Subject: Folding fat-tyre bicycle for motorhome owners

Hello,

We sell outdoor gear to people who travel by motorhome. They want a bicycle that rides on sand and snow as well as in town, and that folds away for the drive. We'd like you to design a folding fat-tyre bicycle, without a motor. We expect to sell 20,000 a year. It goes in at the cheap end of the market, so cost matters more to us than finish.

Folded, it must fit a locker 1.1 m long, 0.8 m wide and 1.1 m high. Folding and setting the saddle must need no tools, and closing the frame should take no more than 150 N of hand force. The frame must not be able to open by itself while someone is riding. One adult has to lift it over a sill, so please keep it to 25 kg with pedals on. Buyers fit their own pedals, with the usual 9/16 inch x 20 thread.

Riders weigh up to 100 kg and will hit potholes and kerbs. We want at least 50 mm of wheel travel front and rear, and at least 150 mm of saddle adjustment so that a couple can share one bicycle. It should cruise at 20 km/h on the flat without frantic pedalling, and still climb a 1 in 10 road.

We already stock 20 x 4.0 inch tyres and tubes (406 mm bead seat), so the wheels must take those. Brakes, chain, gears and bearings must be parts that any bicycle workshop can buy. It will meet salt, wet sand and snow, and the brakes must still work then. It has to stand up by itself when parked, and it has to pass ISO 4210.

Regards

**Design reasoning**

**What the brief comes down to**

I take the 100 kg rider as 1,000 N on the saddle, and a pothole as 2.5 times that. A rider who stands puts the same 1,000 N on one pedal. The tyres are about 584 mm across and 101 mm wide, and they set most of the layout. With a wheelbase of 1,085 mm the bicycle is 1,085 + 584 = 1,669 mm long, so the 1.1 m locker decides that the frame folds near its middle.

**One beam, one hinge**

A triangulated frame is lighter for its stiffness, but a fold would cut two tubes and need two hinges exactly in line. I choose one deep beam from head tube to seat tube, with one upright hinge pin. The pin is 512 mm behind the front axle, so the wheels come to lie almost side by side. It sits on the left, because the chain and derailleur are on the right. The front half swings 162 degrees, until its tyre meets the left crank, if that points back. The bundle then runs from the forward crank to the back of the rear tyre, about 0.93 m. It is about 0.63 m wide over the bar and 1.0 m high.

The saddle is about 765 mm behind the front axle, so the front wheel carries 1,000 x 320/1,085 = 295 N. At the hinge that makes 295 x 0.512 = 151 Nm. Standing on the forward pedal, 462 mm behind the axle, makes it 574 x 0.512 = 294 Nm. The beam is 35 x 76 mm with a 1.5 mm wall and sees only about 60 MPa there. The hinge is the tight spot. Its leaves are S355 forgings, 12 mm thick and 96 mm high, and sag pulls on the front leaf's lower ear. If that ear took all the moment, 87 mm below the leaf's top edge, it would carry 3.4 kN. Its neck is 12 x 18 mm and the pin stands 13.5 mm out, so bending is 3,380 x 13.5/432 = 106 MPa. A pothole taken on level pedals makes 534 Nm and 192 MPa, against a yield of 355. The latch's pull on the pin has yet to be added. The ears are 18 mm high, with 4 mm radii at their roots, to leave room for the peak stress there.

A bolt would close the joint cheaply, but it needs a tool. I use an M6 rod with a cam lever. The rod swings into a notch in the front leaf, and the cam goes 12 degrees past its high point. Its washer sits in a seat 2 mm deep and can't slide out until the lever is well open. For the second hold, the barrel that carries the rod is itself a sprung bolt. Its tip drops 8 mm into an ear of the front leaf. While the rod lies in its notch the barrel can rise only about 2 mm, so one hold guards the other.

**Room for a shock in front of a fat tyre**

The swingarm turns on a pivot 56 mm behind the bottom bracket, and the rear tyre starts only 105 mm behind that pivot. A shock that pushes straight on the swingarm would have to fit in that gap. With a coil 50 mm across it would act about 75 mm from the pivot, at a ratio of more than 5 to 1. So I take the motion over the top: the seatstays push a pair of rockers, which press a shock ahead of the seat tube. The swingarm is 401 mm long and turns 8.5 degrees, which gives 59 mm of travel for 21.2 mm of shock stroke, or 2.8 to 1. The coil has 9 mm wire and a rate of about 188 N/mm. With 2.7 mm of preload it reaches 23.9 x 188 = 4.5 kN at full stroke. A seated rider uses about a third of the stroke.

The fork is telescopic, with 60 mm of travel and a coil in each leg. An arch joins the legs, which clear the tyre by about 6 mm. Lean and offset leave 44 mm of trail. Neither fork nor shock has an oil damper; rubber stops soften the ends of the travel. That is a saving I accept at this price.

**Brakes and drive**

Rim brakes would have to reach round a 101 mm tyre and grip rims covered in slush. Cable discs with 160 mm rotors stay cleaner.

Top gear is 40 to 14 teeth, or 5.2 m for each turn of the cranks, so 20 km/h needs 64 turns a minute. On a 1 in 10 climb the slope alone asks for a mean pedal force of about 610 N in that gear. In the lowest gear, 40 to 28, it is 305 N. A single gear between them, 40 to 20, would need 91 turns a minute on the flat and still 425 N on the climb. A seven-speed screw-on freewheel is cheap and easy to find. The chain line is 72 mm out, so that the chain passes the tyre, and this leads to 190 mm between the rear dropouts.

The foot acts 73 mm outside the middle of the crank arm. At the 20.5 x 14 mm neck by the pedal, 1,000 N twists the arm with 73 Nm. That is about 80 MPa of shear, or 140 MPa equivalent, against a yield of 355 for forged S355; its fatigue is still to be tested.

**Making 20,000 a year**

Welded 6061 loses much of its strength unless the whole frame is heat-treated again. I choose S355 and mild steel, which can be welded in a jig and powder coated, and pay for it in mass.

- Both beams are rolled from strip to one section, then mitred and coped.
- Hinge leaves, crown, cranks and stem are forged, with draft, and machined only where they fit something.
- Rockers, dropouts, lugs and side plates are blanked, each in one thickness. The two 3 mm side plates brace the rear beam and also carry the shock.
- Fork legs, head tube, handlebar and seat post are turned from tube. This suits modest tooling but leaves them heavier than swaged tube.
- Bores that welding would distort are reamed or tapped afterwards.

The tyres and tubes are the customer's. I buy the brakes, chain, freewheel, derailleur, headset, bottom bracket, saddle, reflectors, 6001 wheel bearings and screws, all with standard faces.

**Order of assembly**

The weldments are finished and coated first. The frame halves are pinned together and the latch is fitted. Then come the swingarm, shock, seatstays and rockers, and after them the fork, headset, stem, bar and controls. The wheels are built separately and go in before the calipers. Cranks, derailleur, chain, stand and saddle follow.

**Check against the brief**

- Locker: met without pedals, at about 0.93 x 0.63 x 1.0 m with the saddle lowered. Pedals should fit in the room left, but the left one must point forward during the fold, and its clearance is to be tested. Nothing latches the bundle shut, so we pack a strap with each bicycle.
- No tools: met, with cam levers on frame and saddle.
- Closing force: to be tested. I estimate 120 N with 3 kN in the rod.
- Can't open by itself: two separate holds, to be tested on the road.
- 25 kg with pedals: missed. It is 26.0 kg without them and 26.3 to 26.4 kg with an ordinary pair. At least 1.4 kg must come off, first with bought aluminium cranks, then with thinner walls in the stays, steerer and handlebar. The stays' flutes must then be pressed, as milling would leave too little wall; all this costs more, and the strength has to be worked out again. So has the mass, as these cuts may fall just short.
- 100 kg rider: missed by a wheel bearing, as told below. Seat post and, before the latch's pull is added, hinge stay under yield by calculation; fork, swingarm and linkage must still be worked out, and all tested in potholes. I estimate 207 MPa there in the seat post's upper pin. 6061-T6 yields at 240, which is a thin margin, so the post is made of 7075-T6, which yields at about 480 MPa, or 2.3 times that stress; it costs more, and its anodising has to be tested in salt.
- Travel: met, 60 mm front and 59 mm rear.
- Saddle adjustment: met, 191 mm with 75 mm of post still below the clamp's top. The maker prints the insertion mark on the post, 75 mm above its foot.
- Speed and climb: met by calculation, at 64 turns a minute and 305 N, where a standing rider can give a mean of 1,000 x 2/π = 637 N.
- Tyres and pedal threads: met, with a 406 mm bead seat and 9/16 inch x 20. The 6 mm beside the tyre must be measured with your own tyres, blown up.
- Workshop parts: met for brakes, chain, freewheel, derailleur and ball bearings. Missed for the chainring, which is welded to its crank, and for the suspension's plastic bushes; we supply both as spares. The new cranks must carry a standard bolted chainring, on a spindle whose length keeps the chain line at 72 mm. Ball bearings in the suspension would need larger eyes and cost more: may we keep the bushes?
- Standing when parked: met on firm ground by the kickstand, with a lean of about 7 degrees. On sand or snow its 26 mm foot sinks in, so it needs a wider one.
- Salt, sand, wet braking and ISO 4210: to be tested. Reflectors sit on the bar, under the saddle and on a spoke of each wheel; the buyers' pedals must bring their own. The rear one is fixed under the saddle's springs, as on the post it would keep the saddle from sinking to the clamp. Washers that hook into the fork keep the front wheel in if its nuts loosen.
- Cost: not costed; parts, labour and tooling must be priced for 20,000 a year before release.

There are other weak spots. The drive-side wheel bearing goes about 8% past its static rating when a rider stands on a pedal, and no larger one fits under the freewheel thread. The hub must take a second one beside it, and the sum be done again. The shock's coil sees about 900 MPa at full stroke and isn't peened, so it won't bear that endlessly; it must be peened and its life worked out. The front axle nuts must be kept tight, at 30 to 35 Nm.

The model that follows doesn't have the strap, the aluminium cranks, their bolted chainring, the second bearing, the coil's peening, the wider stand foot or the thinner walls yet. They and the question of the bushes must be settled before we release the bicycle.

design.py (build123d, millimetres) builds the pieces and their assembly, and ends with product, the parts list, where each made piece names the folder of its shop programs. Its other words: bodies: what moves as one, the first standing still; joins: how the copies of a body hold; joints: a tree, each at 0 in the pose drawn; stops: copies that meet at the end of a range; loops: pins that close a linkage; couples: gears, screws, belts and cables; followers: pushed along until they touch; rolls: how it runs on the floor; springs: their two ends; cables: drawn only; order: each copy with the way it comes from, and how far; show: about six seconds of the product at work; along: threaded on before the wire is fixed; seat: steadied by a rider; in_place: wound, tied or threaded where it sits; carries: the load of its use; yearly: how many are made in a year; spec: the ratings, loads, sizes and flows of such a product; turn: leaves its place by turning. Part 1 of 4:

FILE: design.py
"""Folding full-suspension fat-tyre bicycle. x runs rearward, y to the rider's right, z up."""
from math import acos, asin, atan2, cos, degrees, hypot, pi, radians, sin, sqrt, tan

from build123d import *


# ---- Layout
TYRE_R, WHEELBASE = 292, 1085
HEAD_LEAN, RAKE, SEAT_LEAN = 16, 38, 16  # 44 of trail
BRACKET_X, BRACKET_Z, PIVOT_BACK = 632, 348, 56
PITCH = {5: 0.8, 6: 1, 8: 1.25}  # coarse threads
CLEAR = {5: 5.5, 6: 6.6, 8: 8.4, 10: 10.2}  # clearance holes
TIGHT, BEARING_TIGHT, STRETCH = 0.09, 0.012, 0.97  # interference of press fits and of bearings; a rubber bore against what it grips

# ---- Main frame: heights along the head tube start level with the front axle, along the seat tube at the bracket
HEAD_AT, HEAD_L, HEAD_D, HEAD_WAIST, HEAD_BORE = 460, 130, 50, 42, 37
CUP_D, CUP_DEEP, CUP_RIM, RACE_H = 44, 10, 4, 5  # ZS44 headset
HEAD_OUTSIDE = [(HEAD_D / 2, 0), (HEAD_D / 2, 10), (HEAD_WAIST / 2, 19), (HEAD_WAIST / 2, HEAD_L - 28), (HEAD_D / 2, HEAD_L - 12), (HEAD_D / 2, HEAD_L)]
BEAM_W, BEAM_H, BEAM_WALL, BEAM_AT, BEAM_L, BEVEL_W, BEVEL_H = 35, 76, 1.5, 524, 344, 9, 17
BEAM_HALF = [(BEAM_W / 2, BEAM_H / 2, 10), (BEAM_W / 2, BEVEL_H - BEAM_H / 2, 3.5), (BEAM_W / 2 - BEVEL_W, -BEAM_H / 2, 3.5)]
SEAT_TUBE_D, SEAT_TUBE_BORE, SEAT_TUBE_L, SLIT_W, SLIT_L = 35, 30, 376, 3, 50
POST_FIT, POST_FIT_L = 30.16, 270  # the seat tube is reamed 1 3/16 inch for the post after welding
SHELL_D, SHELL_BORE, SHELL_W, SHELL_COPE, DRAIN_D, DRAIN_TURN = 42.4, 33.7, 100, 42.5, 10, 47
SHELL_THREAD, FINE_24, SHELL_THREAD_L = 34.8, 25.4 / 24, 16  # ISO 6696 bottom bracket, 1.37 inch x 24
GUIDE_D, GUIDE_BORE, GUIDE_L, GUIDES_AT, STAY_GUIDE_TURN = 12, 10, 16, (100, 288), 4
REAR_GUIDE = (-80, (BEAM_W + GUIDE_D) / 2, 288)  # on the right of the rear beam
SIDE_T, SIDE_TOE, SIDE_NOTCH, SIDE_CORNER = 3, 256, -52, 7  # the side plates butt on the rear beam's bevels, flush with its sides; the weld that fills the 62 degree groove is not drawn
LUG_T, LUG_GAP = 5, 80
PIVOT_LUG = [(12, -22, 2.5), (PIVOT_BACK + 14, -13, 12), (PIVOT_BACK + 14, 13, 12), (12, 22, 2.5)]

# ---- Folding hinge and its latch, on the right side
LEAF_T, LEAF_H, LEAF_HALF, KNUCKLE_D, EAR_H, PIN_Y, PIN_D, HINGE_PLAY, LEAF_STOCK = 12, 96, 22, 20, 18, -36, 10, 0.3, 1
EAR_ROOT = 4  # the radius at each knuckle's foot; the lower ear carries the frame's sag, so both ears are drawn tall
LATCH_Y, LATCH_Z, LUG_W, LUG_FOOT, LUG_TOP, NUT_GAP, NOTCH_W, JAW, RECESS = 41, -6, 24, -27, 42, 14, 10, 6, 2  # heights on the latch start at its rod
BARREL_X, BARREL_D, BARREL_HOLE, BARREL_FLAT = 10.5, 14, 6.2, 5.5
LOCK_LIFT, LOCK_TIP, LOCK_SHOULDER, LOCK_ROOF, LOCK_STEP_D, LOCK_STEM_D = 8, -36, 21, 39, 8, 6  # the barrel is also a sprung bolt: its tip drops into an ear of the front leaf
LOCK_EAR_AT, LOCK_EAR_T, LOCK_HOLE, LOCK_RAMP = -28, 13, 14.5, 9
LOCK_COIL = dict(wire=1, outer=12, active_coils=5, free_length=27)
WASHER_D, WASHER_T, WASHER_BORE, RECESS_D = 18, 4, 6.4, 19.5
CAM_R, CAM_THROW, CAM_PAST, LEVER_W, LEVER_SLOT, LEVER_EDGE = 11, 2.5, 12, 14, 7.4, 4
CAM_STOCK, CAM_CUTTER = 1.7, 10  # the cam's face is milled, so that both cheeks bear across their width
EYE_BOLT_L = 55  # its locknut sets the cam's squeeze
LEVER = [(LEVER_EDGE, 0), (-7, 0), (-4, -44, 50), (5, -68, 2.5), (11, -65, 2.5), (LEVER_EDGE, -47, 30)]
LATCH_HEEL = LATCH_Y - BEAM_W / 2  # shut, the latch lever lies along the beam and rests on it
LATCH_LEVER = [(-5, -4), (10, -26, 25), (4, -66, 2.5), (9.5, -66, 2.5), (LATCH_HEEL, -31, 20), (LATCH_HEEL, -19, 12), (9, 0)]
SEAT_CAM, LATCH_CAM = (0, -35, 200, -12), (90, 55, 220, -7.5)  # where the washer lies when the lever is shut, the ends of the cam's face, and the floor of the slot, which stops the lever on its rod
LATCH_COIL = dict(wire=0.8, outer=8.6, active_coils=7, free_length=27)
FOLD_ANGLE, LEVER_SWING, LATCH_SWING, SEAT_LEVER_SWING = 162, 116, 80, 214

# ---- Rear suspension: points are (back, up) in the seat tube's frame
SHOCK_FOOT, ROCKER_AT, ROCKER_NOSE, ROCKER_TAIL = (-78, 74), (-41, 217), (-63, 0), (125, 57)
ROCKER_T, ROCKER_GAP, BOLT_HOLE = 4, 52, 8.2
ROCKER = [(-77, -13, 12), (-34, -6, 40), (6, -19, 16), (60, 27, 80), (112, 40, 40), (139.5, 47.5, 12), (133.5, 73, 12), (72, 66, 120), (4, 31, 60), (-32, 32, 40), (-77, 10, 11)]
ROCKER_WINDOWS = [[(-49, 7, 2.5), (-22, 4, 2.5), (-27, 25, 2.5)], [(26, 28, 2.5), (56, 32, 2.5), (63, 52, 2.5)], [(69, 41, 4), (98, 49, 4), (95.5, 58, 4), (71, 52, 4)]]
EYE_D, EYE_BORE, EYE_L, SLEEVE_D = 25, 16, 18, 12
BUSH_L, LONG_BUSH_L, BUSH_RIM, BUSH_RIM_D, END_PLAY = 8, 20, 2, 21, 0.25
STAY_W, STAY_H, STAY_WALL, STAY_R, STAY_BEND, STAY_SLOT = 16, 25, 2, 7, 50, 18
HOOP_D, HOOP_DROP, HOOP_SADDLE, FLAT_L, STAY_BUSH_L, SLEEVE_HEX = 22, 20, 0.8, 18, 4.5, (18, 3)  # both seatstays are one bowed tube, pressed flat at its ends
FLAT_NOSE, NOSE_TAPER = 12.5, 15  # the flat ends are trimmed, so that the chain passes under them in top gear
FLUTE_D, FLUTE_DEEP, SEAT_FLUTE, CHAIN_FLUTE = 20, 1.1, (105, 285), (140, 275)  # the flutes are milled, not pressed
DROP_T, REAR_SPACING, FRONT_SPACING, AXLE_SLOT, REAR_SLOT_LEAN = 5, 190, 135, 12.4, 12
STAY_PIVOT = (-29, 60)
HANGER, HANGER_D = (12, -27), 10  # from the rear axle; M10 x 1 derailleur hanger, 28 below it and 8 behind
HANGER_R, HANGER_TOOTH, HANGER_STOP = 8.5, 14, -52  # the tooth that the derailleur's B-screw bears on
MOUNTS, MOUNT_SPAN = [(49.7, 87.3), (39.9, 78.1)], 51  # I.S. 2000 brake mounts, front and rear: the holes' distances from the axle
MOUNT_TURN, CALIPER_AT, REAR_CALIPER_TURN = 20, (67, 38), 42
DROP_FRONT = [(-43, 74, 11), (-42, 42, 12), (-23, 26, 8), (-28, 15, 5), (-47, 15, 2.5), (-47, -15, 2.5)]
BUMP, ROCKER_BUMP, STAYS_BUMP = 8.5, 19.4, 6.15  # degrees of swingarm, rocker and seatstays until the bumper touches

# ---- Shock
SHOCK_BALL, SHOCK_NECK, SPIGOT_D, SPIGOT_L, SPIGOT_PITCH = 28, 19, 20, 15, 1.5
SEAT_D, SEAT_T, COVER_T, COVER_SEAT_D, COVER_D, COVER_L = 50, 4, 1.5, 25, (56, 61), (50, 70)
SHOCK_TUBE_D, SHOCK_TUBE_BORE, SHOCK_TUBE_L, SHOCK_TUBE_END, SHOCK_STROKE = 25, 18.5, 57, 8, 22
SHOCK_CUSHION_D, SHOCK_CUSHION_L = 16, 5  # under the rod's head, for the rebound
PISTON_H, ROD_KEY, STUD_D, STUD_L, STUD_NECK = 7, (6, 4), 8, 14, 1.5
SHOCK_COIL = dict(wire=9, outer=50, active_coils=5, free_length=102)

# ---- Fork
CROWN_AT, CROWN_OFFSET, LEG_Y, FORK_TRAVEL = 423, 20, 76, 60
CROWN_HUB, CROWN_BOSS = (42, -14, 28), (38, -24, 11)  # diameter, bottom, top
CROWN_DEEP, CROWN_EDGES, CAP_SEAT_D = 48, (2, 9), 30
CROWN_FRONT = [(26, 25.5, 130), (105, 8), (105, CROWN_BOSS[1])]  # one half, seen from the front
CROWN_UNDER, CROWN_HOLLOW = -7, (4.5, 22, 12)  # the underside runs into each boss: the hollow's offset from the leg, radius and blend
CROWN_LIP, CROWN_LIP_D, STEERER_FLANGE, LEAD_IN = 3, 25.5, (32, 3), (0.35, 2)  # each cap draws its stanchion against a lip in the crown
STEERER_D, STEERER_SEAT, STEERER_BORE, STEERER_SEAT_L, STEERER_L = 28.6, 30, 23.6, 56, 278  # 1 1/8 inch threadless
STAR_NUT_D, STAR_SEAT_L = 24, 26
STANCHION_D, STANCHION_BORE, STANCHION_L, CAP_THREAD, CAP_THREAD_L = 27.8, 24, 300, 25, 12
LEG_D, LEG_BORE, LEG_AT, LEG_TOP, FLOOR_T, FLOOR_H, FLOOR_R = 35, 32, 20, 290, 2, 14, 11
FLARE_D, FLARE = 40, (215, 275)  # the flare is turned, not bulged
LEG_DRAWN, LEG_FIT_L = 31.6, 250  # the tube's bore as drawn; the plug's run, down to a half-squeezed bumper, is sized after welding
WIPER_THREAD, WIPER_THREAD_L, LEG_MOUTH, WIPER_L, WIPER_RIM, WIPER_D = 36, 10, (12, 15), 28, 10, 39
SEAL_D, SEAL_DEEP, SEAL_H = 34, 4, 7  # wiper seal 28 x 34 x 4/7
PLUG_H, ROD_D, ROD_HEAD_D, ROD_HEAD_H = 10, 10, 20, 7
FORK_CUSHION_D, FORK_CUSHION_L = 18, 15  # under the rod's head, for the rebound
FORK_COIL = dict(wire=3.5, outer=22.5, active_coils=29, free_length=269)
ARCH_D, ARCH_WALL, ARCH_Y, ARCH_OFF, ARCH_TOP, ARCH_BEND, ARCH_KNEE, ARCH_TOE, ARCH_END = 22, 1.5, 68, 32, 345, 38, 260, 38, 45
FORK_DROP = [(-2, 86, 2.5), (-13, 50, 120), (-19.5, -0.5, 3), (-5, -17.5, 3), (13.5, -17.5, 10), (13.5, LEG_AT - FLOOR_T, 1)]
TAB_TOE = 23  # the caliper tab's front end, from the axle
FORK_SLOT_LEAN = 50  # the slots open forward, so that braking seats the axle
HOOK_AT, HOOK_TURN, HOOK_HOLE = 20, 114, 6.5  # each front washer hooks into its dropout, and keeps the wheel in if the nuts come loose
HOOK_D, HOOK_T, HOOK_W, HOOK_BEND, HOOK_DEEP = 24, 2, 4, 1.6, 4.8

# ---- Cockpit and seat
SPACER_D, SPACER_H, SPACERS, STEERER_FIT = 35, 5, 10, 28.7
STEM_L, STEM_H, STEM_D, STEM_SHAFT, STEM_HEAD_W, STEM_HEAD_H, STEM_SCREWS, STEM_PINCH = 80, 42, 40, 30, 40, 52, (13, 20.5), (21, 10)
FACE_GAP, FACE_T, PINCH_W, DRAFT, STEEL_DRAFT = 1.5, 9, 22, 3, 5
BAR_D, BAR_MIDDLE, BAR_ARM = 22.2, 80, 280
BULGE_D, BULGE_WALL, BAR_TAPER = 32, 8, (8, 105)
GRIP_D, GRIP_L, GRIP_END, GRIP_RIBS = 31, 125, 3, 9
BRAKE_AT, BRAKE_PIVOT, BRAKE_PULL, BRAKE_DIP, SHIFTER_AT, SHIFTER_DRUM = 146, (-32, -12), 26, 3, 121, (-28, 2, 14)
BRAKE_WIRE_X = -67  # long-pull levers: 16 of cable
POST_D, POST_WALL, POST_L, POST_TOP, SADDLE_SOCKET = 30, 6, 290, 482, 24
POST_PIN_D, POST_PIN_L = 25.4, 26  # for a 1 inch saddle clamp
CLAMP_D, CLAMP_H, CLAMP_LIP, CLAMP_LIP_D, CLAMP_BOLT_X, CLAMP_W = 45, 16, 5, 32, 25, 24  # the lip clears the post, so that the collar closes the slit tube
SADDLE = [(-96, 5, 56, 68), (-92, 14, 50, 80), (-80, 22, 42, 91), (-56, 27, 33, 96), (-25, 37, 22, 93), (8, 57, 14, 90), (40, 81, 13, 90),
          (74, 93, 15, 93), (104, 89, 20, 96), (125, 68, 30, 93), (136, 40, 44, 85), (140, 14, 57, 73)]  # x, half width, bottom, top

# ---- Wheels: their axis is z, the rotor on +z
BEAD_R, RIM_W, RIM_T, RIM_LIP_R, RIM_WELL_R = 203, 80, 2, 211, 200  # ISO 406 bead seat
CASING = [(240, 53, 50), (276, 44, 14), (286, 26, 22), (288, 0, 80)]  # from the side wall to the crown
KNOBS, KNOB, KNOB_ROWS = 60, (14, 11.5, 9), [(TYRE_R, 0, 0), (TYRE_R, 18, 0), (286, 35, 28), (272, 48, 60)]  # radius, offset and tilt of their tops
SPOKES, CROSSES, SPOKE_D, SPOKE_BEND, SPOKE_LEG, SPOKE_BED, SPOKE_HEAD = 36, 3, 2, 2, 4.05, 14, (4, 1.2)  # the elbows lie against the flanges
SPOKE_THREAD_D, SPOKE_PITCH, SPOKE_THREAD, SPOKE_SINK = 2.3, 25.4 / 56, 10, 3.4  # DIN 79012 FG 2.3, rolled up from 14G wire
SPOKE_CIRCLE, SPOKE_HOLE, NIPPLE_Z, NIPPLE_HOLE, NIPPLE_HEAD, VALVE_HOLE = 34, 2.6, 10, 4.5, 6.5, 8.5
FLANGE_R, FLANGE_Z, FLANGE_T, BARREL_R, HUB_BORE, HUB_SHOULDER, HUB_NOSE, SPOOL_R, BOSS_R = 40, 33.5, 3, 16, 20, 52, 10.2, 22, 26.5
ROTOR_INSET, ROTOR_D, ROTOR_T, ROTOR_PCD, ROTOR_BORE, ROTOR_WAVES = 15.3, 160, 1.8, 44, 33, 12  # ISO six-bolt rotor
FREEWHEEL_THREAD = 34.9  # ISO 6698, 1.375 inch x 24
BEARING_D, BEARING_W, AXLE_D, AXLE_PITCH, AXLE_OVER, AXLE_THREAD_L, LOCKNUT_H, HUB_SPACER_D = 28, 8, 12, 1.25, 20, 29, 6, 16  # 6001 bearings

# ---- Drive
LINK, ROLLER_D, CHAIN_Y, RING_TEETH, RING_T, ARMS = 12.7, 7.75, 72, 40, 2.5, 5  # 1/2 x 3/32 inch chain; the ring is in line with the middle sprocket
TOOTH_T, TOOTH_TIP = 2, 1  # the ring is thinned for the chain's inner links, and tapered at its tips, which lead the chain on
SPROCKETS, SPROCKET_STEP, IN_GEAR, PULLEY_TEETH = (28, 24, 22, 20, 18, 16, 14), 5, 3, 11
PULLEYS = [(-16, -165), (-18, -87)]  # lower and upper, from the rear axle; the cage hangs so that the chain closes on an even number of links
CRANK_L, CRANK_TURN, CRANK_BOSS_D, CRANK_BOSS_L, CRANK_ARM_Z, CRANK_T, CRANK_EYE_D = 170, 3, 33, 32, 23, 14, 26
CRANK_ARM = [(0, 30, CRANK_T, 5.5), (146, 20.5, CRANK_T, 5.5), (CRANK_L, 24, 15.5, 5)]  # place, width, thickness, edge: the arm swells into the pedal's eye
SPINDLE_L, SPINDLE_D, SQUARE, SQUARE_L, DRAW_UP, TAPER, RING_SEAT_D = 180, 17, 12.65, 17, 3, 2, 26  # JIS square taper; it runs on behind the crank
PEDAL_THREAD, PEDAL_PITCH, PEDAL_REACH = 14.29, 1.27, 65  # 9/16 inch x 20, and from the crank's face to the foot; pedals are packed loose for the buyer to fit
GUARD_R, GUARD_IN, GUARD_T, GUARD_GAP, GUARD_SCREW_R = 90, 58, 2.5, 6, 63

# ---- Kickstand
STAND_AT, STAND_PLATE, STAND_SCREWS, STAND_SCREW_AT = 268, (62, 26, 4), 40, 15
STAND_T, STAND_BEND_AT, STAND_BEND_R, STAND_SPLAY, STAND_DROP, STAND_LEAN, STAND_SWING = 6, 36, 6, 36, 26, 10, 105
STAND_GAP = 28  # under the foot: parked, the bicycle leans 7 degrees on to the stand; it is drawn upright
STAND_STOP, FLANK_R, FLANK_OFF, BALL_D, BALL_BORE, BALL_BORE_AT = 19.5, 13, 9, 8, 8.2, 11  # a sprung ball on a pointed cam throws the leg to either stop
STAND_HEAD_D, STAND_HEAD_TOP, STAND_HEAD_L, STAND_ROD_D, STAND_ROD_AT, FOOT_L, FOOT_SOLE, FOOT_R, FOOT_EDGE = 25, 11, 85, 10, 60, 30, 6, 13, 5
STAND_SPIGOT, STAND_PIVOT_D = 9.5, 6.2
STAND_COIL = dict(wire=1.5, outer=7.8, active_coils=18, free_length=50.5)


def turned_by(point, angle):
    c, s = cos(radians(angle)), sin(radians(angle))
    return (point[0] * c - point[1] * s, point[0] * s + point[1] * c, *point[2:])


def spot(place, x=0, y=0, z=0):
    return (place * Pos(x, y, z)).position


def toward(a, b):
    """At a, with x toward b."""
    return Pos(a) * Rot(0, degrees(atan2(a.Z - b.Z, b.X - a.X)), 0)


def side(place, y):
    """On that side of the bicycle, with z pointing outward."""
    return place * Pos(0, y, 0) * Rot(90 if y < 0 else -90, 0, 0)


def flat(place, y):
    """For a plate drawn in side view, from y to the left."""
    return place * Pos(0, y, 0) * Rot(90, 0, 0)


def way(place):
    return spot(place, z=1) - place.position


# ---- Places
SIDES, FLIP = (-1, 1), Rot(180, 0, 0)
FRONT_AXLE, REAR_AXLE, BRACKET = Pos(0, 0, TYRE_R), Pos(WHEELBASE, 0, TYRE_R), Pos(BRACKET_X, 0, BRACKET_Z)
FORK = FRONT_AXLE * Rot(0, HEAD_LEAN, 0)
HEAD, SEAT = FORK * Pos(RAKE, 0, 0), BRACKET * Rot(0, SEAT_LEAN, 0)
LEGS = [HEAD * Pos(-CROWN_OFFSET, s * LEG_Y, 0) for s in SIDES]
FOLD = Pos(spot(HEAD, BEAM_L, 0, BEAM_AT))
LATCH, REAR_BEAM = FOLD * Pos(BARREL_X, LATCH_Y, LATCH_Z), spot(SEAT.inverse() * FOLD)
ARM = toward(spot(BRACKET, PIVOT_BACK), REAR_AXLE.position)
ARM_L = (REAR_AXLE.position - ARM.position).length
DROP = ARM * Pos(ARM_L, 0, 0)
ROCK = SEAT * Pos(ROCKER_AT[0], 0, ROCKER_AT[1])
NOSE, TAIL, FOOT, ANKLE = (base * Pos(x, 0, z) for base, (x, z) in ((ROCK, ROCKER_NOSE), (ROCK, ROCKER_TAIL), (SEAT, SHOCK_FOOT), (DROP, STAY_PIVOT)))
STAYS = toward(TAIL.position, ANKLE.position)
HOOP = toward(spot(STAYS * Rot(0, HOOP_DROP, 0), (EYE_D + HOOP_D) / 2 - HOOP_SADDLE), ANKLE.position)
SHOCK, SHOCK_L = toward(FOOT.position, NOSE.position) * Rot(0, 90, 0), (NOSE.position - FOOT.position).length
SHOCK_TOP = SHOCK * Pos(0, 0, SHOCK_L) * FLIP
STEM_AT = HEAD_AT + HEAD_L + CUP_RIM + RACE_H + SPACERS * SPACER_H + STEM_H / 2
STEM = HEAD * Pos(0, 0, STEM_AT)
BAR = STEM * Pos(-STEM_L, 0, 0) * Rot(0, -HEAD_LEAN, 0)
HANDS = [BAR * Rot(90 - 90 * s, 0, 0) * Pos(0, BAR_MIDDLE / 2, 0) for s in SIDES]
BRAKES, SHIFTER = [hand * Pos(0, BRAKE_AT, 0) * Rot(0, -s * BRAKE_DIP, 0) for s, hand in zip(SIDES, HANDS)], HANDS[1] * Pos(0, SHIFTER_AT, 0)
CLAMP = SEAT * Pos(0, 0, SEAT_TUBE_L + CLAMP_LIP - CLAMP_H / 2)
SADDLE_AT = Pos(spot(SEAT, z=POST_TOP))
WHEELS = [flat(FORK, 0), flat(REAR_AXLE, 0)]
CALIPERS = [flat(FORK, -FRONT_SPACING / 2), flat(DROP, -REAR_SPACING / 2) * Rot(0, 0, REAR_CALIPER_TURN)]
CRANKS = [side(BRACKET * Rot(0, 90 + 90 * s - CRANK_TURN, 0), s * (CHAIN_Y - RING_T / 2)) for s in SIDES]

# ---- Sizes that follow
BUSHED = 2 * (BUSH_RIM + END_PLAY)
HOOP_L, ANKLE_Y = (ANKLE.position - HOOP.position).length, REAR_SPACING / 2 - END_PLAY - BUSH_RIM - STAY_WALL
STAY_GUIDES = [HOOP * Pos(ANKLE_Y, 0, (HOOP_D + GUIDE_D) / 2) * Rot(0, 0, s * STAY_GUIDE_TURN) * Pos(0, s * ANKLE_Y) for s in SIDES]
CHAINSTAY = [(0, 27), (52, 27), (122, 68), (ARM_L - 32, (REAR_SPACING + DROP_T) / 2)]
SIDE_GAP, REAR_BEAM_END = BEAM_W - 2 * SIDE_T, REAR_BEAM.X + LEAF_T / cos(radians(SEAT_LEAN))
SIDE_BACK = -sqrt(SEAT_TUBE_D ** 2 - SIDE_GAP ** 2) / 2
SIDE_TOP = REAR_BEAM.Z - BEAM_H / 2 + BEVEL_H * (1 - SIDE_T / BEVEL_W)

SIDE_FRONT = [(REAR_BEAM_END + (REAR_BEAM.Z - z) * tan(radians(SEAT_LEAN)), z, r) for z, r in ((SIDE_TOP, 4), (SIDE_TOE, 2))]  # on the rear leaf; the upper corner clears the beam's bead

SIDE_PLATE = [*SIDE_FRONT, (-92, 234, 30), (-69, 205, 30), (-51, 92, 16), (-94, 84, 10), (-89, 62, 12),
              (-44, 24, 30), (-24, 0), (SIDE_BACK, 0), (SIDE_BACK, 42, 3), (-21, 52, 20), (-25, 108, 120), (SIDE_BACK, 148, 3), (SIDE_BACK, 168, 3), (-21, 174, 8), (-22, 192, 10), (SIDE_BACK, 202, 3),
              (SIDE_BACK, 244, 3), (SIDE_NOTCH, 244, 5), (SIDE_NOTCH, SIDE_TOP, SIDE_CORNER)]
ARCH_AHEAD, FLARE_LEAN = sqrt(ARCH_OFF ** 2 - (LEG_Y - ARCH_Y) ** 2), degrees(atan2((FLARE_D - LEG_D) / 2, FLARE[1] - FLARE[0]))
ARCH_FEET = [Plane((ARCH_AHEAD, s * LEG_Y, 0), x_dir=(-ARCH_AHEAD, s * (ARCH_Y - LEG_Y), 0), z_dir=(0, 0, 1)).location for s in SIDES]  # on each leg's axis, with x toward the arch
ARCH_TOES = [spot(foot * Pos(ARCH_OFF, 0, ARCH_KNEE) * Rot(0, ARCH_TOE, 0), z=-ARCH_END) for foot in ARCH_FEET]
ARCH = [ARCH_TOES[0], (0, -ARCH_Y, ARCH_KNEE), (0, -ARCH_Y, ARCH_TOP), (0, ARCH_Y, ARCH_TOP), (0, ARCH_Y, ARCH_KNEE), ARCH_TOES[1]]
LEG_FACE, LEG_FOOT = sqrt((LEG_D / 2) ** 2 - (LEG_Y - FRONT_SPACING / 2 - DROP_T) ** 2), LEG_AT - FLOOR_T + FLOOR_H
STANCHION_AT = CROWN_AT + CROWN_BOSS[2] - CROWN_LIP - STANCHION_L
BUMPER_D = 22
BUMPER_AT = LEG_AT + round(FLOOR_R - FLOOR_T - sqrt((FLOOR_R - FLOOR_T) ** 2 - ((BUMPER_D - LEG_D) / 2 + FLOOR_R) ** 2), 1)  # in the round of the leg's floor
ROD_L, BUMPER_L = STANCHION_AT + CAP_THREAD_L + FORK_CUSHION_L - LEG_AT, STANCHION_AT - PLUG_H - BUMPER_AT - FORK_TRAVEL
FORK_COIL_AT = LEG_AT + ROD_L + ROD_HEAD_H
FORK_COIL_L = CROWN_AT + CROWN_BOSS[2] - CAP_THREAD_L - FORK_COIL_AT
COVER_AT, SHOCK_COIL_AT = SHOCK_NECK - COVER_T, SHOCK_NECK + SEAT_T
SHOCK_COIL_L = SHOCK_L - 2 * SHOCK_COIL_AT
PISTON_AT = SHOCK_NECK + SEAT_T + SHOCK_TUBE_L - SHOCK_TUBE_END - SHOCK_CUSHION_L
SHOCK_ROD_L = SHOCK_L - SHOCK_NECK - SPIGOT_L - PISTON_AT
SHOCK_BUMPER_L = round(SHOCK_L - 2 * SHOCK_NECK - SPIGOT_L - SEAT_T - SHOCK_TUBE_L - SHOCK_STROKE)
CAM_REACH = CAM_R + CAM_THROW * cos(radians(CAM_PAST))
LATCH_SEAT = RECESS - LEAF_T
LATCH_COIL_L = BARREL_X - BARREL_D / 2 - LATCH_SEAT
LATCH_EYE = LATCH * Pos(LATCH_SEAT - WASHER_T - CAM_REACH - BARREL_X, 0, 0)
CLAMP_EYE = CLAMP * Pos(CLAMP_BOLT_X, CLAMP_W / 2 + WASHER_T + CAM_REACH, 0) * Rot(0, 0, -90)
HUB_END, REAR_HUB_END, DRIVE_END = FRONT_SPACING / 2 - ROTOR_INSET, REAR_SPACING / 2 - ROTOR_INSET, HUB_SHOULDER + HUB_NOSE
FRONT_HOLES, REAR_HOLES = ([turned_by((near, 0), MOUNT_TURN), turned_by((far, 0), MOUNT_TURN + degrees(acos((near ** 2 + far ** 2 - MOUNT_SPAN ** 2) / (2 * near * far))))] for near, far in MOUNTS)
STAND_TOE = degrees(atan2(CHAINSTAY[3][1] - CHAINSTAY[2][1], CHAINSTAY[3][0] - CHAINSTAY[2][0]))
STAND_TAB = flat(ARM * Pos(STAND_AT, -CHAINSTAY[2][1] - (STAND_AT - CHAINSTAY[2][0]) * tan(radians(STAND_TOE)), -STAY_H / 2) * Rot(0, 0, -STAND_TOE), STAND_PLATE[2] / 2)
STAND_BRACKET = STAND_TAB * Pos(0, -STAND_BEND_AT, -STAND_T)
STAND_KNEE = Pos(0, 0, STAND_T + STAND_BEND_R) * Rot(-STAND_SPLAY, 0, 0) * Pos(0, 0, -STAND_T - STAND_BEND_R)
STAND_PIVOT = STAND_BRACKET * STAND_KNEE * Pos(0, -STAND_DROP, STAND_T / 2) * Rot(0, 0, -STAND_LEAN)
STAND = STAND_PIVOT * Rot(90, 0, 0)  # z runs down the leg
STAND_L = round((STAND.position.Z - STAND_GAP - FOOT_EDGE - (FOOT_R - FOOT_EDGE) * hypot(way(STAND).X, way(STAND).Y)) / -way(STAND).Z + FOOT_EDGE)
BALL_AT = sqrt((FLANK_R + BALL_D / 2) ** 2 - FLANK_OFF ** 2)
STAND_COIL_L = round(STAND_ROD_AT - BALL_AT - sqrt((BALL_D / 2) ** 2 - (STAND_COIL["outer"] / 2 - STAND_COIL["wire"]) ** 2), 2)
UP, DOWN, ON_FLOOR = (0, 0, 1), (0, 0, -1), (Align.CENTER, Align.CENTER, Align.MIN)


# ---- Features
def outline(corners):
    """A face through corners (x, y) or (x, y, radius)."""
    with BuildSketch() as face:
        with BuildLine():
            Polyline([c[:2] for c in corners], close=True)
        make_face()
        for x, y, *radius in corners:
            if radius:
                fillet(face.vertices().sort_by_distance((x, y, 0))[0], radius[0])
    return face.sketch


def discs(points, d, mode=Mode.SUBTRACT):
    with Locations(*points):
        Circle(d / 2, mode=mode)


def rod(at, along, d, length, mode=Mode.ADD):
    with Locations(Plane(at, z_dir=along)):
        Cylinder(d / 2, length, align=ON_FLOOR, mode=mode)


def bore(at, along, d, depth):
    rod(at, along, d, depth, Mode.SUBTRACT)


def blind_thread(at, along, d, depth):
    bore(at, along, d, depth)
    bore(at, along, d - PITCH[d], depth + 2 * PITCH[d])


def block(x, y, z, mode=Mode.ADD):
    with Locations((sum(x) / 2, sum(y) / 2, sum(z) / 2)):
        Box(x[1] - x[0], y[1] - y[0], z[1] - z[0], mode=mode)


def revolved(profile):
    """A profile of (radius, z) turned about z."""
    with BuildPart() as body:
        with BuildSketch(Plane.XZ):
            add(outline(profile))
        revolve()
    return body.part


def tube(d, inside, length):
    with BuildPart() as body:
        Cylinder(d / 2, length, align=ON_FLOOR)
        Hole(inside / 2)
    return body.part


def plate(corners, t, holes=(), windows=()):
    """holes: (points, diameter) pairs."""
    with BuildPart() as body:
        with BuildSketch():
            add(outline(corners))
            for points, d in holes:
                discs(points, d)
            for window in windows:
                add(outline(window), mode=Mode.SUBTRACT)
        extrude(amount=t)
    return body.part


def pad(corners, low, high, edge):
    """An outline between two heights, with rounded edges."""
    with BuildPart() as body:
        with BuildSketch(Plane.XY.offset(low)):
            add(outline(corners))
        extrude(amount=high - low)
        fillet(body.faces().filter_by(Plane.XY).edges(), edge)
    return body.part


def mirrored(half):
    """The corners of one half, and of the other at -x."""
    return half + [(-x, *rest) for x, *rest in half[::-1] if x]


def bent(corners, radius, w, h, r, wall):
    """A tube, w wide in the plane of its bends and h high, with corner radius r."""
    with BuildPart() as body:
        with BuildLine() as path:
            FilletPolyline(corners, radius=radius)
        with BuildSketch(Plane(corners[0], x_dir=None if 2 * r == h else UP, z_dir=Vector(corners[1]) - Vector(corners[0]))):
            for inset, mode in ((0, Mode.ADD), (wall, Mode.SUBTRACT)):
                if 2 * r == h:
                    Circle(r - inset, mode=mode)
                else:
                    RectangleRounded(h - 2 * inset, w - 2 * inset, r - inset, mode=mode)
        sweep(path=path.line)
    return body.part


def drafted(face, height, draft=DRAFT):
    """A forging's body: widest at the parting, z = 0."""
    with BuildPart() as body:
        extrude(face, amount=height / 2, taper=draft)
        mirror(about=Plane.XY)
    return body.part


def boss(d, bottom, top, edge=2, draft=DRAFT):
    slope = tan(radians(draft))
    return revolved([(0, bottom), (d / 2 + bottom * slope, bottom, edge), (d / 2, 0), (d / 2 - top * slope, top, edge), (0, top)])


def coil(size, length):
    return tube(size["outer"], size["outer"] - 2 * size["wire"], length)


def cope_start(tube_d, width):
    """Where a coped tube ends, from the axis of the tube that it meets: its tips keep a 1 mm land."""
    return sqrt((tube_d / 2) ** 2 - (width / 2 - 1) ** 2)


# ---- Main frame
def make_head_tube():
    with BuildPart() as part:
        add(revolved([(HEAD_BORE / 2, 0), *HEAD_OUTSIDE, (HEAD_BORE / 2, HEAD_L)]))
        bore((0, 0, 0), UP, CUP_D, CUP_DEEP)
        bore((0, 0, HEAD_L), DOWN, CUP_D, CUP_DEEP)
    return part.part


FRONT_BEAM_CUT = (HEAD_WAIST, BEAM_L - LEAF_T / cos(radians(HEAD_LEAN)), HEAD_LEAN)  # cope, length, mitre
REAR_BEAM_CUT = (SEAT_TUBE_D, -REAR_BEAM_END, -SEAT_LEAN)


def beam(cope, length, mitre):
    with BuildPart() as part:
        with BuildSketch(Plane.YZ.offset(cope_start(cope, BEAM_W))):
            section = outline(mirrored(BEAM_HALF))
            add(section)
            offset(section, -BEAM_WALL, mode=Mode.SUBTRACT)
        extrude(amount=length + BEAM_H)
        split(bisect_by=Plane((length, 0, 0), z_dir=(cos(radians(mitre)), 0, sin(radians(mitre)))), keep=Keep.BOTTOM)
        Cylinder(cope / 2, BEAM_H + 2, mode=Mode.SUBTRACT)
    return part.part


def make_front_beam():
    return beam(*FRONT_BEAM_CUT)


def make_rear_beam():
    return beam(*REAR_BEAM_CUT)


def make_seat_tube():
    start = cope_start(SHELL_COPE, SEAT_TUBE_D)
    with BuildPart() as part:
        with Locations((0, 0, start)):
            add(tube(SEAT_TUBE_D, SEAT_TUBE_BORE, SEAT_TUBE_L - start))
        bore((0, 0, SEAT_TUBE_L), DOWN, POST_FIT, POST_FIT_L)
        Cylinder(SHELL_COPE / 2, SHELL_W, rotation=(90, 0, 0), mode=Mode.SUBTRACT)
        with BuildSketch(Plane.YZ):
            with Locations((0, SEAT_TUBE_L)):
                SlotOverall(2 * SLIT_L, SLIT_W, rotation=90)
        extrude(amount=SEAT_TUBE_D, mode=Mode.SUBTRACT)
    return part.part


DRAINS = [turned_by((0, 1, 0), -DRAIN_TURN), (0, -1, 0)]  # rain leaves the seat tube's lowest corner through the shell


def make_bracket_shell():
    with BuildPart() as part:
        add(tube(SHELL_D, SHELL_BORE, SHELL_W))
        bore((0, 0, 0), UP, SHELL_THREAD, SHELL_THREAD_L)
        bore((0, 0, SHELL_W), DOWN, SHELL_THREAD, SHELL_THREAD_L)
        for out in DRAINS:
            bore((0, 0, SHELL_W / 2), out, DRAIN_D, SHELL_D)
    return part.part


def make_side_plate():
    return plate(SIDE_PLATE, SIDE_T, [([(0, 0)], SHELL_D), ([SHOCK_FOOT], CLEAR[8]), ([ROCKER_AT], EYE_D + 0.1)])


def make_pivot_lug():
    return plate(PIVOT_LUG, LUG_T, [([(0, 0)], SHELL_D), ([(PIVOT_BACK, 0)], BOLT_HOLE)])


def make_cable_guide():
    return tube(GUIDE_D, GUIDE_BORE, GUIDE_L)


# ---- Hinge and latch; the leaves' mating faces are kept free of powder, and greased
EAR_AT, KNUCKLE_FLOOR, LUG_FLOOR = LEAF_H / 2 - EAR_H, -LEAF_HALF - 0.5, LEAF_HALF + 0.5
KNUCKLE_H, BARREL_FIT_L = 2 * (EAR_AT - HINGE_PLAY), LOCK_SHOULDER + LOCK_LIFT + 3 - LUG_FOOT


def on_latch(y, z, *radius):
    return (LATCH_Y + y, LATCH_Z + z, *radius)


def forged_up(corners, height):
    """From the leaves' mating face, along x."""
    with BuildPart() as body:
        extrude(Plane.YZ * outline(corners), amount=abs(height), dir=(height, 0, 0))
        draft(body.faces().sort_by(Axis.X)[1:-1], Plane((0, 0, 0), z_dir=(height, 0, 0)), STEEL_DRAFT)
    return body.part


def knuckle(low, high):
    """As forged, with stock and draft at both ends."""
    r = KNUCKLE_D / 2
    stock = LEAF_STOCK + r * tan(radians(STEEL_DRAFT))
    with BuildPart() as body:
        add(Plane.YZ * drafted(outline([(PIN_Y + y, z) for y, z in mirrored([(KNUCKLE_D, low - stock), (KNUCKLE_D, high + stock)])]), 2 * KNUCKLE_D, STEEL_DRAFT))
        rod((0, PIN_Y, -LEAF_H), UP, KNUCKLE_D, 2 * LEAF_H, Mode.INTERSECT)
    return body.part


def face_knuckles(*spans):
    for low, high in spans:
        room = outline([(PIN_Y - KNUCKLE_D, low), (KNUCKLE_FLOOR, low, EAR_ROOT), (KNUCKLE_FLOOR, high, EAR_ROOT), (PIN_Y - KNUCKLE_D, high)])
        extrude(Plane.YZ * room, amount=KNUCKLE_D, both=True, mode=Mode.SUBTRACT)
    bore((0, PIN_Y, -LEAF_H), UP, PIN_D, 2 * LEAF_H)


def make_front_leaf(machined=True):
    top, gap, half, slot, under = LEAF_H / 2, EAR_AT - LEAF_STOCK - LEAF_T * tan(radians(STEEL_DRAFT)), LUG_W / 2, NOTCH_W / 2, LOCK_EAR_AT - LOCK_EAR_T
    jaws = [on_latch(JAW, -12, 4), on_latch(JAW, -slot, 2), on_latch(-slot, -slot, 4.5), on_latch(-slot, slot, 4.5), on_latch(JAW, slot, 2), on_latch(JAW, 15, 3)]
    tongue = [(LATCH_Y + half + 1, -top, 4), on_latch(half + 1, LOCK_EAR_AT + 2, 10), *jaws]
    tip = BARREL_X + LOCK_HOLE / 2 + 2 + LOCK_RAMP
    with BuildPart() as part:
        add(forged_up([on_latch(-half, under + 1, 4), on_latch(half, under + 1, 4), on_latch(half, LOCK_EAR_AT, 4), on_latch(-half, LOCK_EAR_AT, 4)], tip))
        split(bisect_by=Plane((tip, 0, LATCH_Z + LOCK_TIP + 0.5), z_dir=(0.55, 0, 0.85)), keep=Keep.BOTTOM)  # the ear's ramp lifts the barrel as the frame shuts
        add(forged_up([(PIN_Y, -top), *tongue, (LEAF_HALF, LATCH_Z + 18, 4), (LEAF_HALF, top, 10), (PIN_Y, top), (PIN_Y, gap), (-LEAF_HALF, gap, EAR_ROOT), (-LEAF_HALF, -gap, EAR_ROOT), (PIN_Y, -gap)], -LEAF_T))
        add([knuckle(EAR_AT, top), knuckle(-top, -EAR_AT)])
        if machined:
            face_knuckles((-LEAF_H, -top), (-EAR_AT, EAR_AT), (top, LEAF_H))
            bore((BARREL_X, *on_latch(0, LOCK_EAR_AT)), DOWN, LOCK_HOLE, LOCK_EAR_T)
            bore((LATCH_SEAT, *on_latch(0, 0)), (-1, 0, 0), RECESS_D, RECESS)  # its lip holds the latch in the notch until the lever is wide open
    return part.part


def make_rear_leaf(machined=True):
    top, end, half, high = LEAF_H / 2, KNUCKLE_H / 2, LUG_W / 2, LUG_TOP + LEAF_STOCK + 2
    web = [(LEAF_HALF, LATCH_Z + LUG_FOOT + 1, 2), on_latch(0, LUG_FOOT + 1), on_latch(0, LUG_TOP - 2), (LEAF_HALF, LATCH_Z + LUG_TOP - 2, 2)]
    with BuildPart() as part:
        add(forged_up([on_latch(-half, LUG_FOOT), on_latch(half, LUG_FOOT), on_latch(half, high), on_latch(-half, high)], BARREL_X + 10))
        fillet(part.edges().filter_by(Axis.Z).group_by(Axis.X)[-1], 9)
        add(forged_up([(PIN_Y, -end), (-LEAF_HALF, -end, EAR_ROOT), (-LEAF_HALF, -top, 3), (LEAF_HALF, -top, 3), *web, (LEAF_HALF, top, 5), (-LEAF_HALF, top, 3), (-LEAF_HALF, end, EAR_ROOT), (PIN_Y, end)], LEAF_T))
        add(knuckle(-end, end))
        if machined:
            face_knuckles((-LEAF_H, -end), (end, LEAF_H))
            for low, up in ((-NUT_GAP / 2, NUT_GAP / 2 + LOCK_LIFT), (LUG_TOP, LEAF_H)):
                block((-1, LUG_W), (LUG_FLOOR, LATCH_Y + LUG_W), (LATCH_Z + low, LATCH_Z + up), Mode.SUBTRACT)
            for d, depth in ((BARREL_D, BARREL_FIT_L), (BARREL_D - 0.5, LOCK_ROOF - LUG_FOOT), (CLEAR[LOCK_STEM_D], LEAF_H)):
                bore((BARREL_X, *on_latch(0, LUG_FOOT)), UP, d, depth)
    return part.part


def headed(d, length, head_d, head_h):
    """A pin's profile: the head stands on z = 0."""
    return [(0, -length), (d / 2 - 0.5, -length), (d / 2, 0.5 - length), (d / 2, 0), (head_d / 2, 0), (head_d / 2, head_h - 1), (head_d / 2 - 1, head_h), (0, head_h)]


HINGE_PIN, CLIP_D, CLIP_T = headed(PIN_D - 0.06, LEAF_H + 3.5, 14, 2), 8, 1
CLIP_GROOVE = (-LEAF_H - HINGE_PLAY - CLIP_T - 0.05, -LEAF_H - HINGE_PLAY)
BARREL_R_FIT, LOCK_TOP, LOCK_CLIP_D, LOCK_CLIP_T = BARREL_D / 2 - 0.05, LUG_TOP + 3, 5, 0.7
BARREL_TIP = [(BARREL_R_FIT - 1.5, LOCK_TIP), (BARREL_R_FIT, LOCK_TIP + 1.5)]
BARREL_STEM = [(LOCK_STEP_D / 2, LOCK_SHOULDER), (LOCK_STEP_D / 2, LOCK_ROOF - LOCK_LIFT), (LOCK_STEM_D / 2, LOCK_ROOF - LOCK_LIFT), (LOCK_STEM_D / 2, LOCK_TOP)]
LOCK_GROOVE = (LUG_TOP - 0.05, LUG_TOP + LOCK_CLIP_T)


def make_hinge_pin():
    with BuildPart() as part:
        add(revolved(HINGE_PIN))
        with Locations((0, 0, CLIP_GROOVE[0])):
            add(tube(PIN_D, CLIP_D, CLIP_GROOVE[1] - CLIP_GROOVE[0]), mode=Mode.SUBTRACT)
    return part.part

def make_latch_barrel():
    with BuildPart() as part:
        add(revolved([(0, LOCK_TIP), *BARREL_TIP, (BARREL_R_FIT, LOCK_SHOULDER), *BARREL_STEM, (0, LOCK_TOP)]))
        with Locations((0, 0, LOCK_GROOVE[0])):
            add(tube(LOCK_STEP_D, LOCK_CLIP_D, LOCK_GROOVE[1] - LOCK_GROOVE[0]), mode=Mode.SUBTRACT)
        bore((-BARREL_D / 2, 0, 0), (1, 0, 0), BARREL_HOLE, BARREL_D)
        block((BARREL_FLAT, BARREL_D), (-BARREL_D, BARREL_D), (-BARREL_D / 2, BARREL_D / 2), Mode.SUBTRACT)  # the nut's seat
    return part.part


def make_lock_spring():
    return coil(LOCK_COIL, LOCK_ROOF - LOCK_SHOULDER)


def make_cam_washer():
    return tube(WASHER_D, WASHER_BORE, WASHER_T)


RIVET_HOLE = 6.2


def cam_centre(shut):
    return turned_by((CAM_THROW, 0), shut + CAM_PAST)


def lever(handle, cam, machined=True):
    """The pin is at the origin; shut, the cam stands just past its high point."""
    shut, start, end, floor = cam
    with BuildPart() as part:
        add(drafted(outline(handle), LEVER_W - 2, STEEL_DRAFT))
        with Locations(cam_centre(shut)):
            add(boss(2 * (CAM_R + CAM_STOCK), -LEVER_W / 2, LEVER_W / 2, 1, STEEL_DRAFT))
        if machined:
            with BuildSketch():
                SlotArc(CenterArc(cam_centre(shut), CAM_R + CAM_CUTTER / 2, start, end - start, mode=Mode.PRIVATE), CAM_CUTTER)
            extrude(amount=LEVER_W, both=True, mode=Mode.SUBTRACT)
            block((-2 * CAM_R, 2 * CAM_R), (floor, 2 * CAM_R), (-LEVER_SLOT / 2, LEVER_SLOT / 2), Mode.SUBTRACT)
            Hole(RIVET_HOLE / 2)
    return part.part


def make_cam_lever():
    return lever(LEVER, SEAT_CAM)


def make_latch_lever():
    return lever(LATCH_LEVER, LATCH_CAM)


def make_latch_spring():
    return coil(LATCH_COIL, LATCH_COIL_L)


# ---- Swingarm and linkage
def make_pivot_tube():
    return tube(EYE_D, EYE_BORE, LUG_GAP - BUSHED)


def make_rocker_tube():
    return tube(EYE_D, EYE_BORE, ROCKER_GAP - BUSHED)


def make_main_sleeve():
    return tube(SLEEVE_D, BOLT_HOLE, LUG_GAP)


def make_rocker_sleeve():
    return tube(SLEEVE_D, BOLT_HOLE, ROCKER_GAP)


STAY_SLEEVE_L, SLEEVE_MOUTH = STAY_BUSH_L + BUSH_RIM + 2 * END_PLAY, 3.5  # the plain mouth gives the screw a length to stretch


def make_stay_sleeve():
    """A sleeve nut: its screw draws it against the dropout, and the seatstay turns on it."""
    with BuildPart() as part:
        with BuildSketch():
            RegularPolygon(SLEEVE_HEX[0] / 2, 6, major_radius=False)
        extrude(amount=SLEEVE_HEX[1])
        rod((0, 0, 0), DOWN, SLEEVE_D, STAY_SLEEVE_L)
        Hole(4)
        bore((0, 0, -STAY_SLEEVE_L), UP, CLEAR[8], SLEEVE_MOUTH)
    return part.part


def make_shock_sleeve():
    return tube(SLEEVE_D, BOLT_HOLE, SIDE_GAP)


def shock_spacer(span):
    """Diameter, bore and length of the rings that centre a shock eye on its sleeve."""
    return EYE_BORE, SLEEVE_D + 0.4, (span - EYE_L - BUSHED) / 2


def make_upper_shock_spacer():
    return tube(*shock_spacer(ROCKER_GAP))


def make_lower_shock_spacer():
    return tube(*shock_spacer(SIDE_GAP))


BUSH_BORE, BUSH_R = SLEEVE_D + 0.25, (EYE_BORE + 0.1) / 2


def bush_outside(length):
    return [(BUSH_R - 0.4, -length), (BUSH_R, 1 - length), (BUSH_R, 0), (BUSH_RIM_D / 2, 0), (BUSH_RIM_D / 2, BUSH_RIM)]


def bush(length):
    return revolved([(BUSH_BORE / 2, -length), *bush_outside(length), (BUSH_BORE / 2, BUSH_RIM)])


def make_pivot_bush():
    return bush(BUSH_L)


def make_long_bush():
    return bush(LONG_BUSH_L)


def make_stay_bush():
    return bush(STAY_BUSH_L)


CHAINSTAY_PATH = [(cope_start(EYE_D, STAY_H), CHAINSTAY[0][1]), *CHAINSTAY[1:]]  # as sawn: it stops short of the axis of the tube that it is coped to
CHAINSTAY_FLUTE = [spot(Pos(CHAINSTAY[2]) * Rot(0, 0, STAND_TOE), x - CHAINSTAY[2][0], (STAY_W + FLUTE_D) / 2 - FLUTE_DEEP) for x in CHAIN_FLUTE]
HOOP_FLUTES = [[Vector(x, s * (ANKLE_Y + (HOOP_D + FLUTE_D) / 2 - FLUTE_DEEP)) for x in SEAT_FLUTE] for s in SIDES]
FLAT_W, FLAT_BLEND = pi * (HOOP_D - STAY_WALL) / 2 + STAY_WALL, 1.2 * HOOP_D
NOSE_FLANK = [turned_by((x, FLAT_NOSE), -NOSE_TAPER) for x in (FLAT_NOSE / tan(radians(NOSE_TAPER)) - FLAT_W / 2 / sin(radians(NOSE_TAPER)), 0)]  # from the flat's edge to the nose
HOOP_TAIL = spot(HOOP.inverse() * TAIL)
VENT_D, HOOP_VENTS = 3, [(HOOP_L - 50, s * ANKLE_Y, -HOOP_D / 2) for s in SIDES]


def flute(a, b):
    r, length = FLUTE_D / 2, (b - a).length
    with BuildPart() as body:
        with BuildSketch(Plane.XZ):
            with Locations((0, length / 2)):
                SlotCenterToCenter(length, 2 * r, rotation=90)
            split(bisect_by=Plane.YZ)
        revolve()
    return Plane(a, x_dir=UP, z_dir=b - a) * body.part


def make_chainstay():
    x, y = CHAINSTAY[-1]
    with BuildPart() as part:
        add(bent(CHAINSTAY_PATH, STAY_BEND, STAY_W, STAY_H, STAY_R, STAY_WALL))
        add(flute(*CHAINSTAY_FLUTE), mode=Mode.SUBTRACT)
        bore((0, 0, 0), (0, 1, 0), EYE_D, y)
        with BuildSketch():
            with Locations((x, y)):
                SlotOverall(2 * STAY_SLOT, DROP_T)
        extrude(amount=STAY_H, both=True, mode=Mode.SUBTRACT)
    return part.part


def make_seatstay():
    """The bow is at the origin, the pivots in the flattened ends."""
    pressed, bore_d, edge = HOOP_L - FLAT_L, HOOP_D - 2 * STAY_WALL, [(-FLAT_L, FLAT_W / 2), *NOSE_FLANK]
    with BuildPart() as end:
        with BuildSketch(Plane.XZ):
            with Locations((HOOP_L, 0)):
                Circle(FLAT_NOSE)
                add(outline([(x, -y) for x, y in edge] + edge[::-1]))
                Circle(EYE_BORE / 2, mode=Mode.SUBTRACT)
        extrude(amount=STAY_WALL, both=True)
        for t, w, d, mode in ((2 * STAY_WALL, FLAT_W, HOOP_D - 0.1, Mode.ADD), (0.2, FLAT_W - 2 * STAY_WALL, bore_d + 0.2, Mode.SUBTRACT)):
            with BuildSketch(Plane.YZ.offset(pressed)):
                RectangleRounded(t, w, 0.05)
            with BuildSketch(Plane.YZ.offset(pressed - FLAT_BLEND)):
                RectangleRounded(d, d, d / 2 - 0.05)
            loft(ruled=True, mode=mode)
    with BuildPart() as part:
        with BuildLine() as path:
            CenterArc((ANKLE_Y, 0), ANKLE_Y, 90, 180)
            for s in SIDES:
                Line((ANKLE_Y, s * ANKLE_Y), (pressed - FLAT_BLEND, s * ANKLE_Y))
        with BuildSketch(Plane.YZ.offset(pressed - FLAT_BLEND)):
            discs([(ANKLE_Y, 0)], HOOP_D, Mode.ADD)
            discs([(ANKLE_Y, 0)], bore_d)
        sweep(path=path.line)
        with Locations([(0, s * ANKLE_Y) for s in SIDES]):
            add(end.part)
        add([flute(*ends) for ends in HOOP_FLUTES], mode=Mode.SUBTRACT)
        bore(HOOP_TAIL - (0, ROCKER_GAP, 0), (0, 1, 0), EYE_D, 2 * ROCKER_GAP)
        for at in HOOP_VENTS:
            bore(at, UP, VENT_D, HOOP_D / 2)
    return part.part


def dropout(corners, holes, lean=REAR_SLOT_LEAN):
    slot = [turned_by((s * AXLE_SLOT / 2, y), -lean) for s, y in ((-1, -60), (1, -60), (1, 0), (-1, 0))]
    return plate(corners, DROP_T, [([(0, 0)], AXLE_SLOT), *holes], [slot])


def mount_edge(holes):
    """A lobe round each of a brake mount's holes, and room for the caliper between them."""
    (a, b), (c, d) = holes
    return [(a + 10, b - 11, 8), (a + 10, b + 4, 4), (a, b + 13, 6), (a + 1, d - 17, 6), (c + 10, d - 8, 6), (c + 10, d + 11, 9)]


def make_left_dropout():
    tab = [turned_by(p, REAR_CALIPER_TURN) for p in (*mount_edge(REAR_HOLES), (REAR_HOLES[1][0] - 11, REAR_HOLES[1][1] + 11, 20))]
    return dropout([*DROP_FRONT, (15, -15, 4), (15, 20, 10), *tab], [([STAY_PIVOT], BOLT_HOLE), ([turned_by(p, REAR_CALIPER_TURN) for p in REAR_HOLES], CLEAR[6])])


def on_hanger(out, across, *radius):
    """From the hanger's hole: out along the tooth's face, and across it."""
    x, y = turned_by((out, across), HANGER_STOP)
    return (HANGER[0] + x, HANGER[1] + y, *radius)


def make_right_dropout(tapped=True):
    front = HANGER[0] - HANGER_R
    hanger = [(front, DROP_FRONT[-1][1]), (front, HANGER[1] - 11, 6), on_hanger(HANGER_TOOTH, -7, 4), on_hanger(HANGER_TOOTH, 0, 1.5), on_hanger(HANGER_R, 0, 1), on_hanger(HANGER_R, 5, 6)]
    return dropout([*DROP_FRONT, *hanger, (15, 11, 20), (-15, DROP_FRONT[0][1], 12)], [([STAY_PIVOT], BOLT_HOLE), *[([HANGER], HANGER_D)] * tapped])


def make_rocker():
    return plate(ROCKER, ROCKER_T, [([(0, 0), ROCKER_NOSE, ROCKER_TAIL], CLEAR[8])], ROCKER_WINDOWS)


# ---- Shock
SHOCK_EYE_THREAD_L, SHOCK_FLAT_L, STUD_MOUTH = STUD_L + 2.5, 15, (BOLT_HOLE, 2)


def make_shock_eye():
    r, top = SHOCK_BALL / 2, SHOCK_NECK + SPIGOT_L
    with BuildPart() as part:
        Sphere(r)
        rod((0, 0, 0), UP, SHOCK_BALL, COVER_AT)
        rod((0, 0, 0), UP, COVER_SEAT_D, SHOCK_NECK)
        rod((0, 0, SHOCK_NECK), UP, SPIGOT_D - 2, SPIGOT_L)
        rod((0, 0, SHOCK_NECK + SEAT_T), UP, SPIGOT_D, SPIGOT_L - SEAT_T)
        for y in ((-r, -EYE_L / 2), (EYE_L / 2, r)):
            block((-r, r), y, (-r, SHOCK_FLAT_L), Mode.SUBTRACT)
        bore((0, -r, 0), (0, 1, 0), EYE_BORE, SHOCK_BALL)
        blind_thread((0, 0, top), DOWN, STUD_D, SHOCK_EYE_THREAD_L)
        bore((0, 0, top), DOWN, *STUD_MOUTH)
    return part.part


STUD_BLANK = STUD_D - 0.65 * PITCH[STUD_D]  # before its thread is rolled


def shock_rod_profile(stud_r):
    """The head runs in the tube; the shoulder is screwed tight against the upper eye."""
    root = STUD_BLANK / 2
    stud = [(stud_r, -SHOCK_ROD_L - STUD_L), *[(stud_r, -SHOCK_ROD_L - STUD_NECK), (root, -SHOCK_ROD_L - STUD_NECK)] * (stud_r > root), (root, -SHOCK_ROD_L)]
    return [(0, -SHOCK_ROD_L - STUD_L), *stud, (ROD_D / 2, -SHOCK_ROD_L), *headed(ROD_D, SHOCK_ROD_L, SHOCK_TUBE_BORE - 0.2, PISTON_H)[3:]]
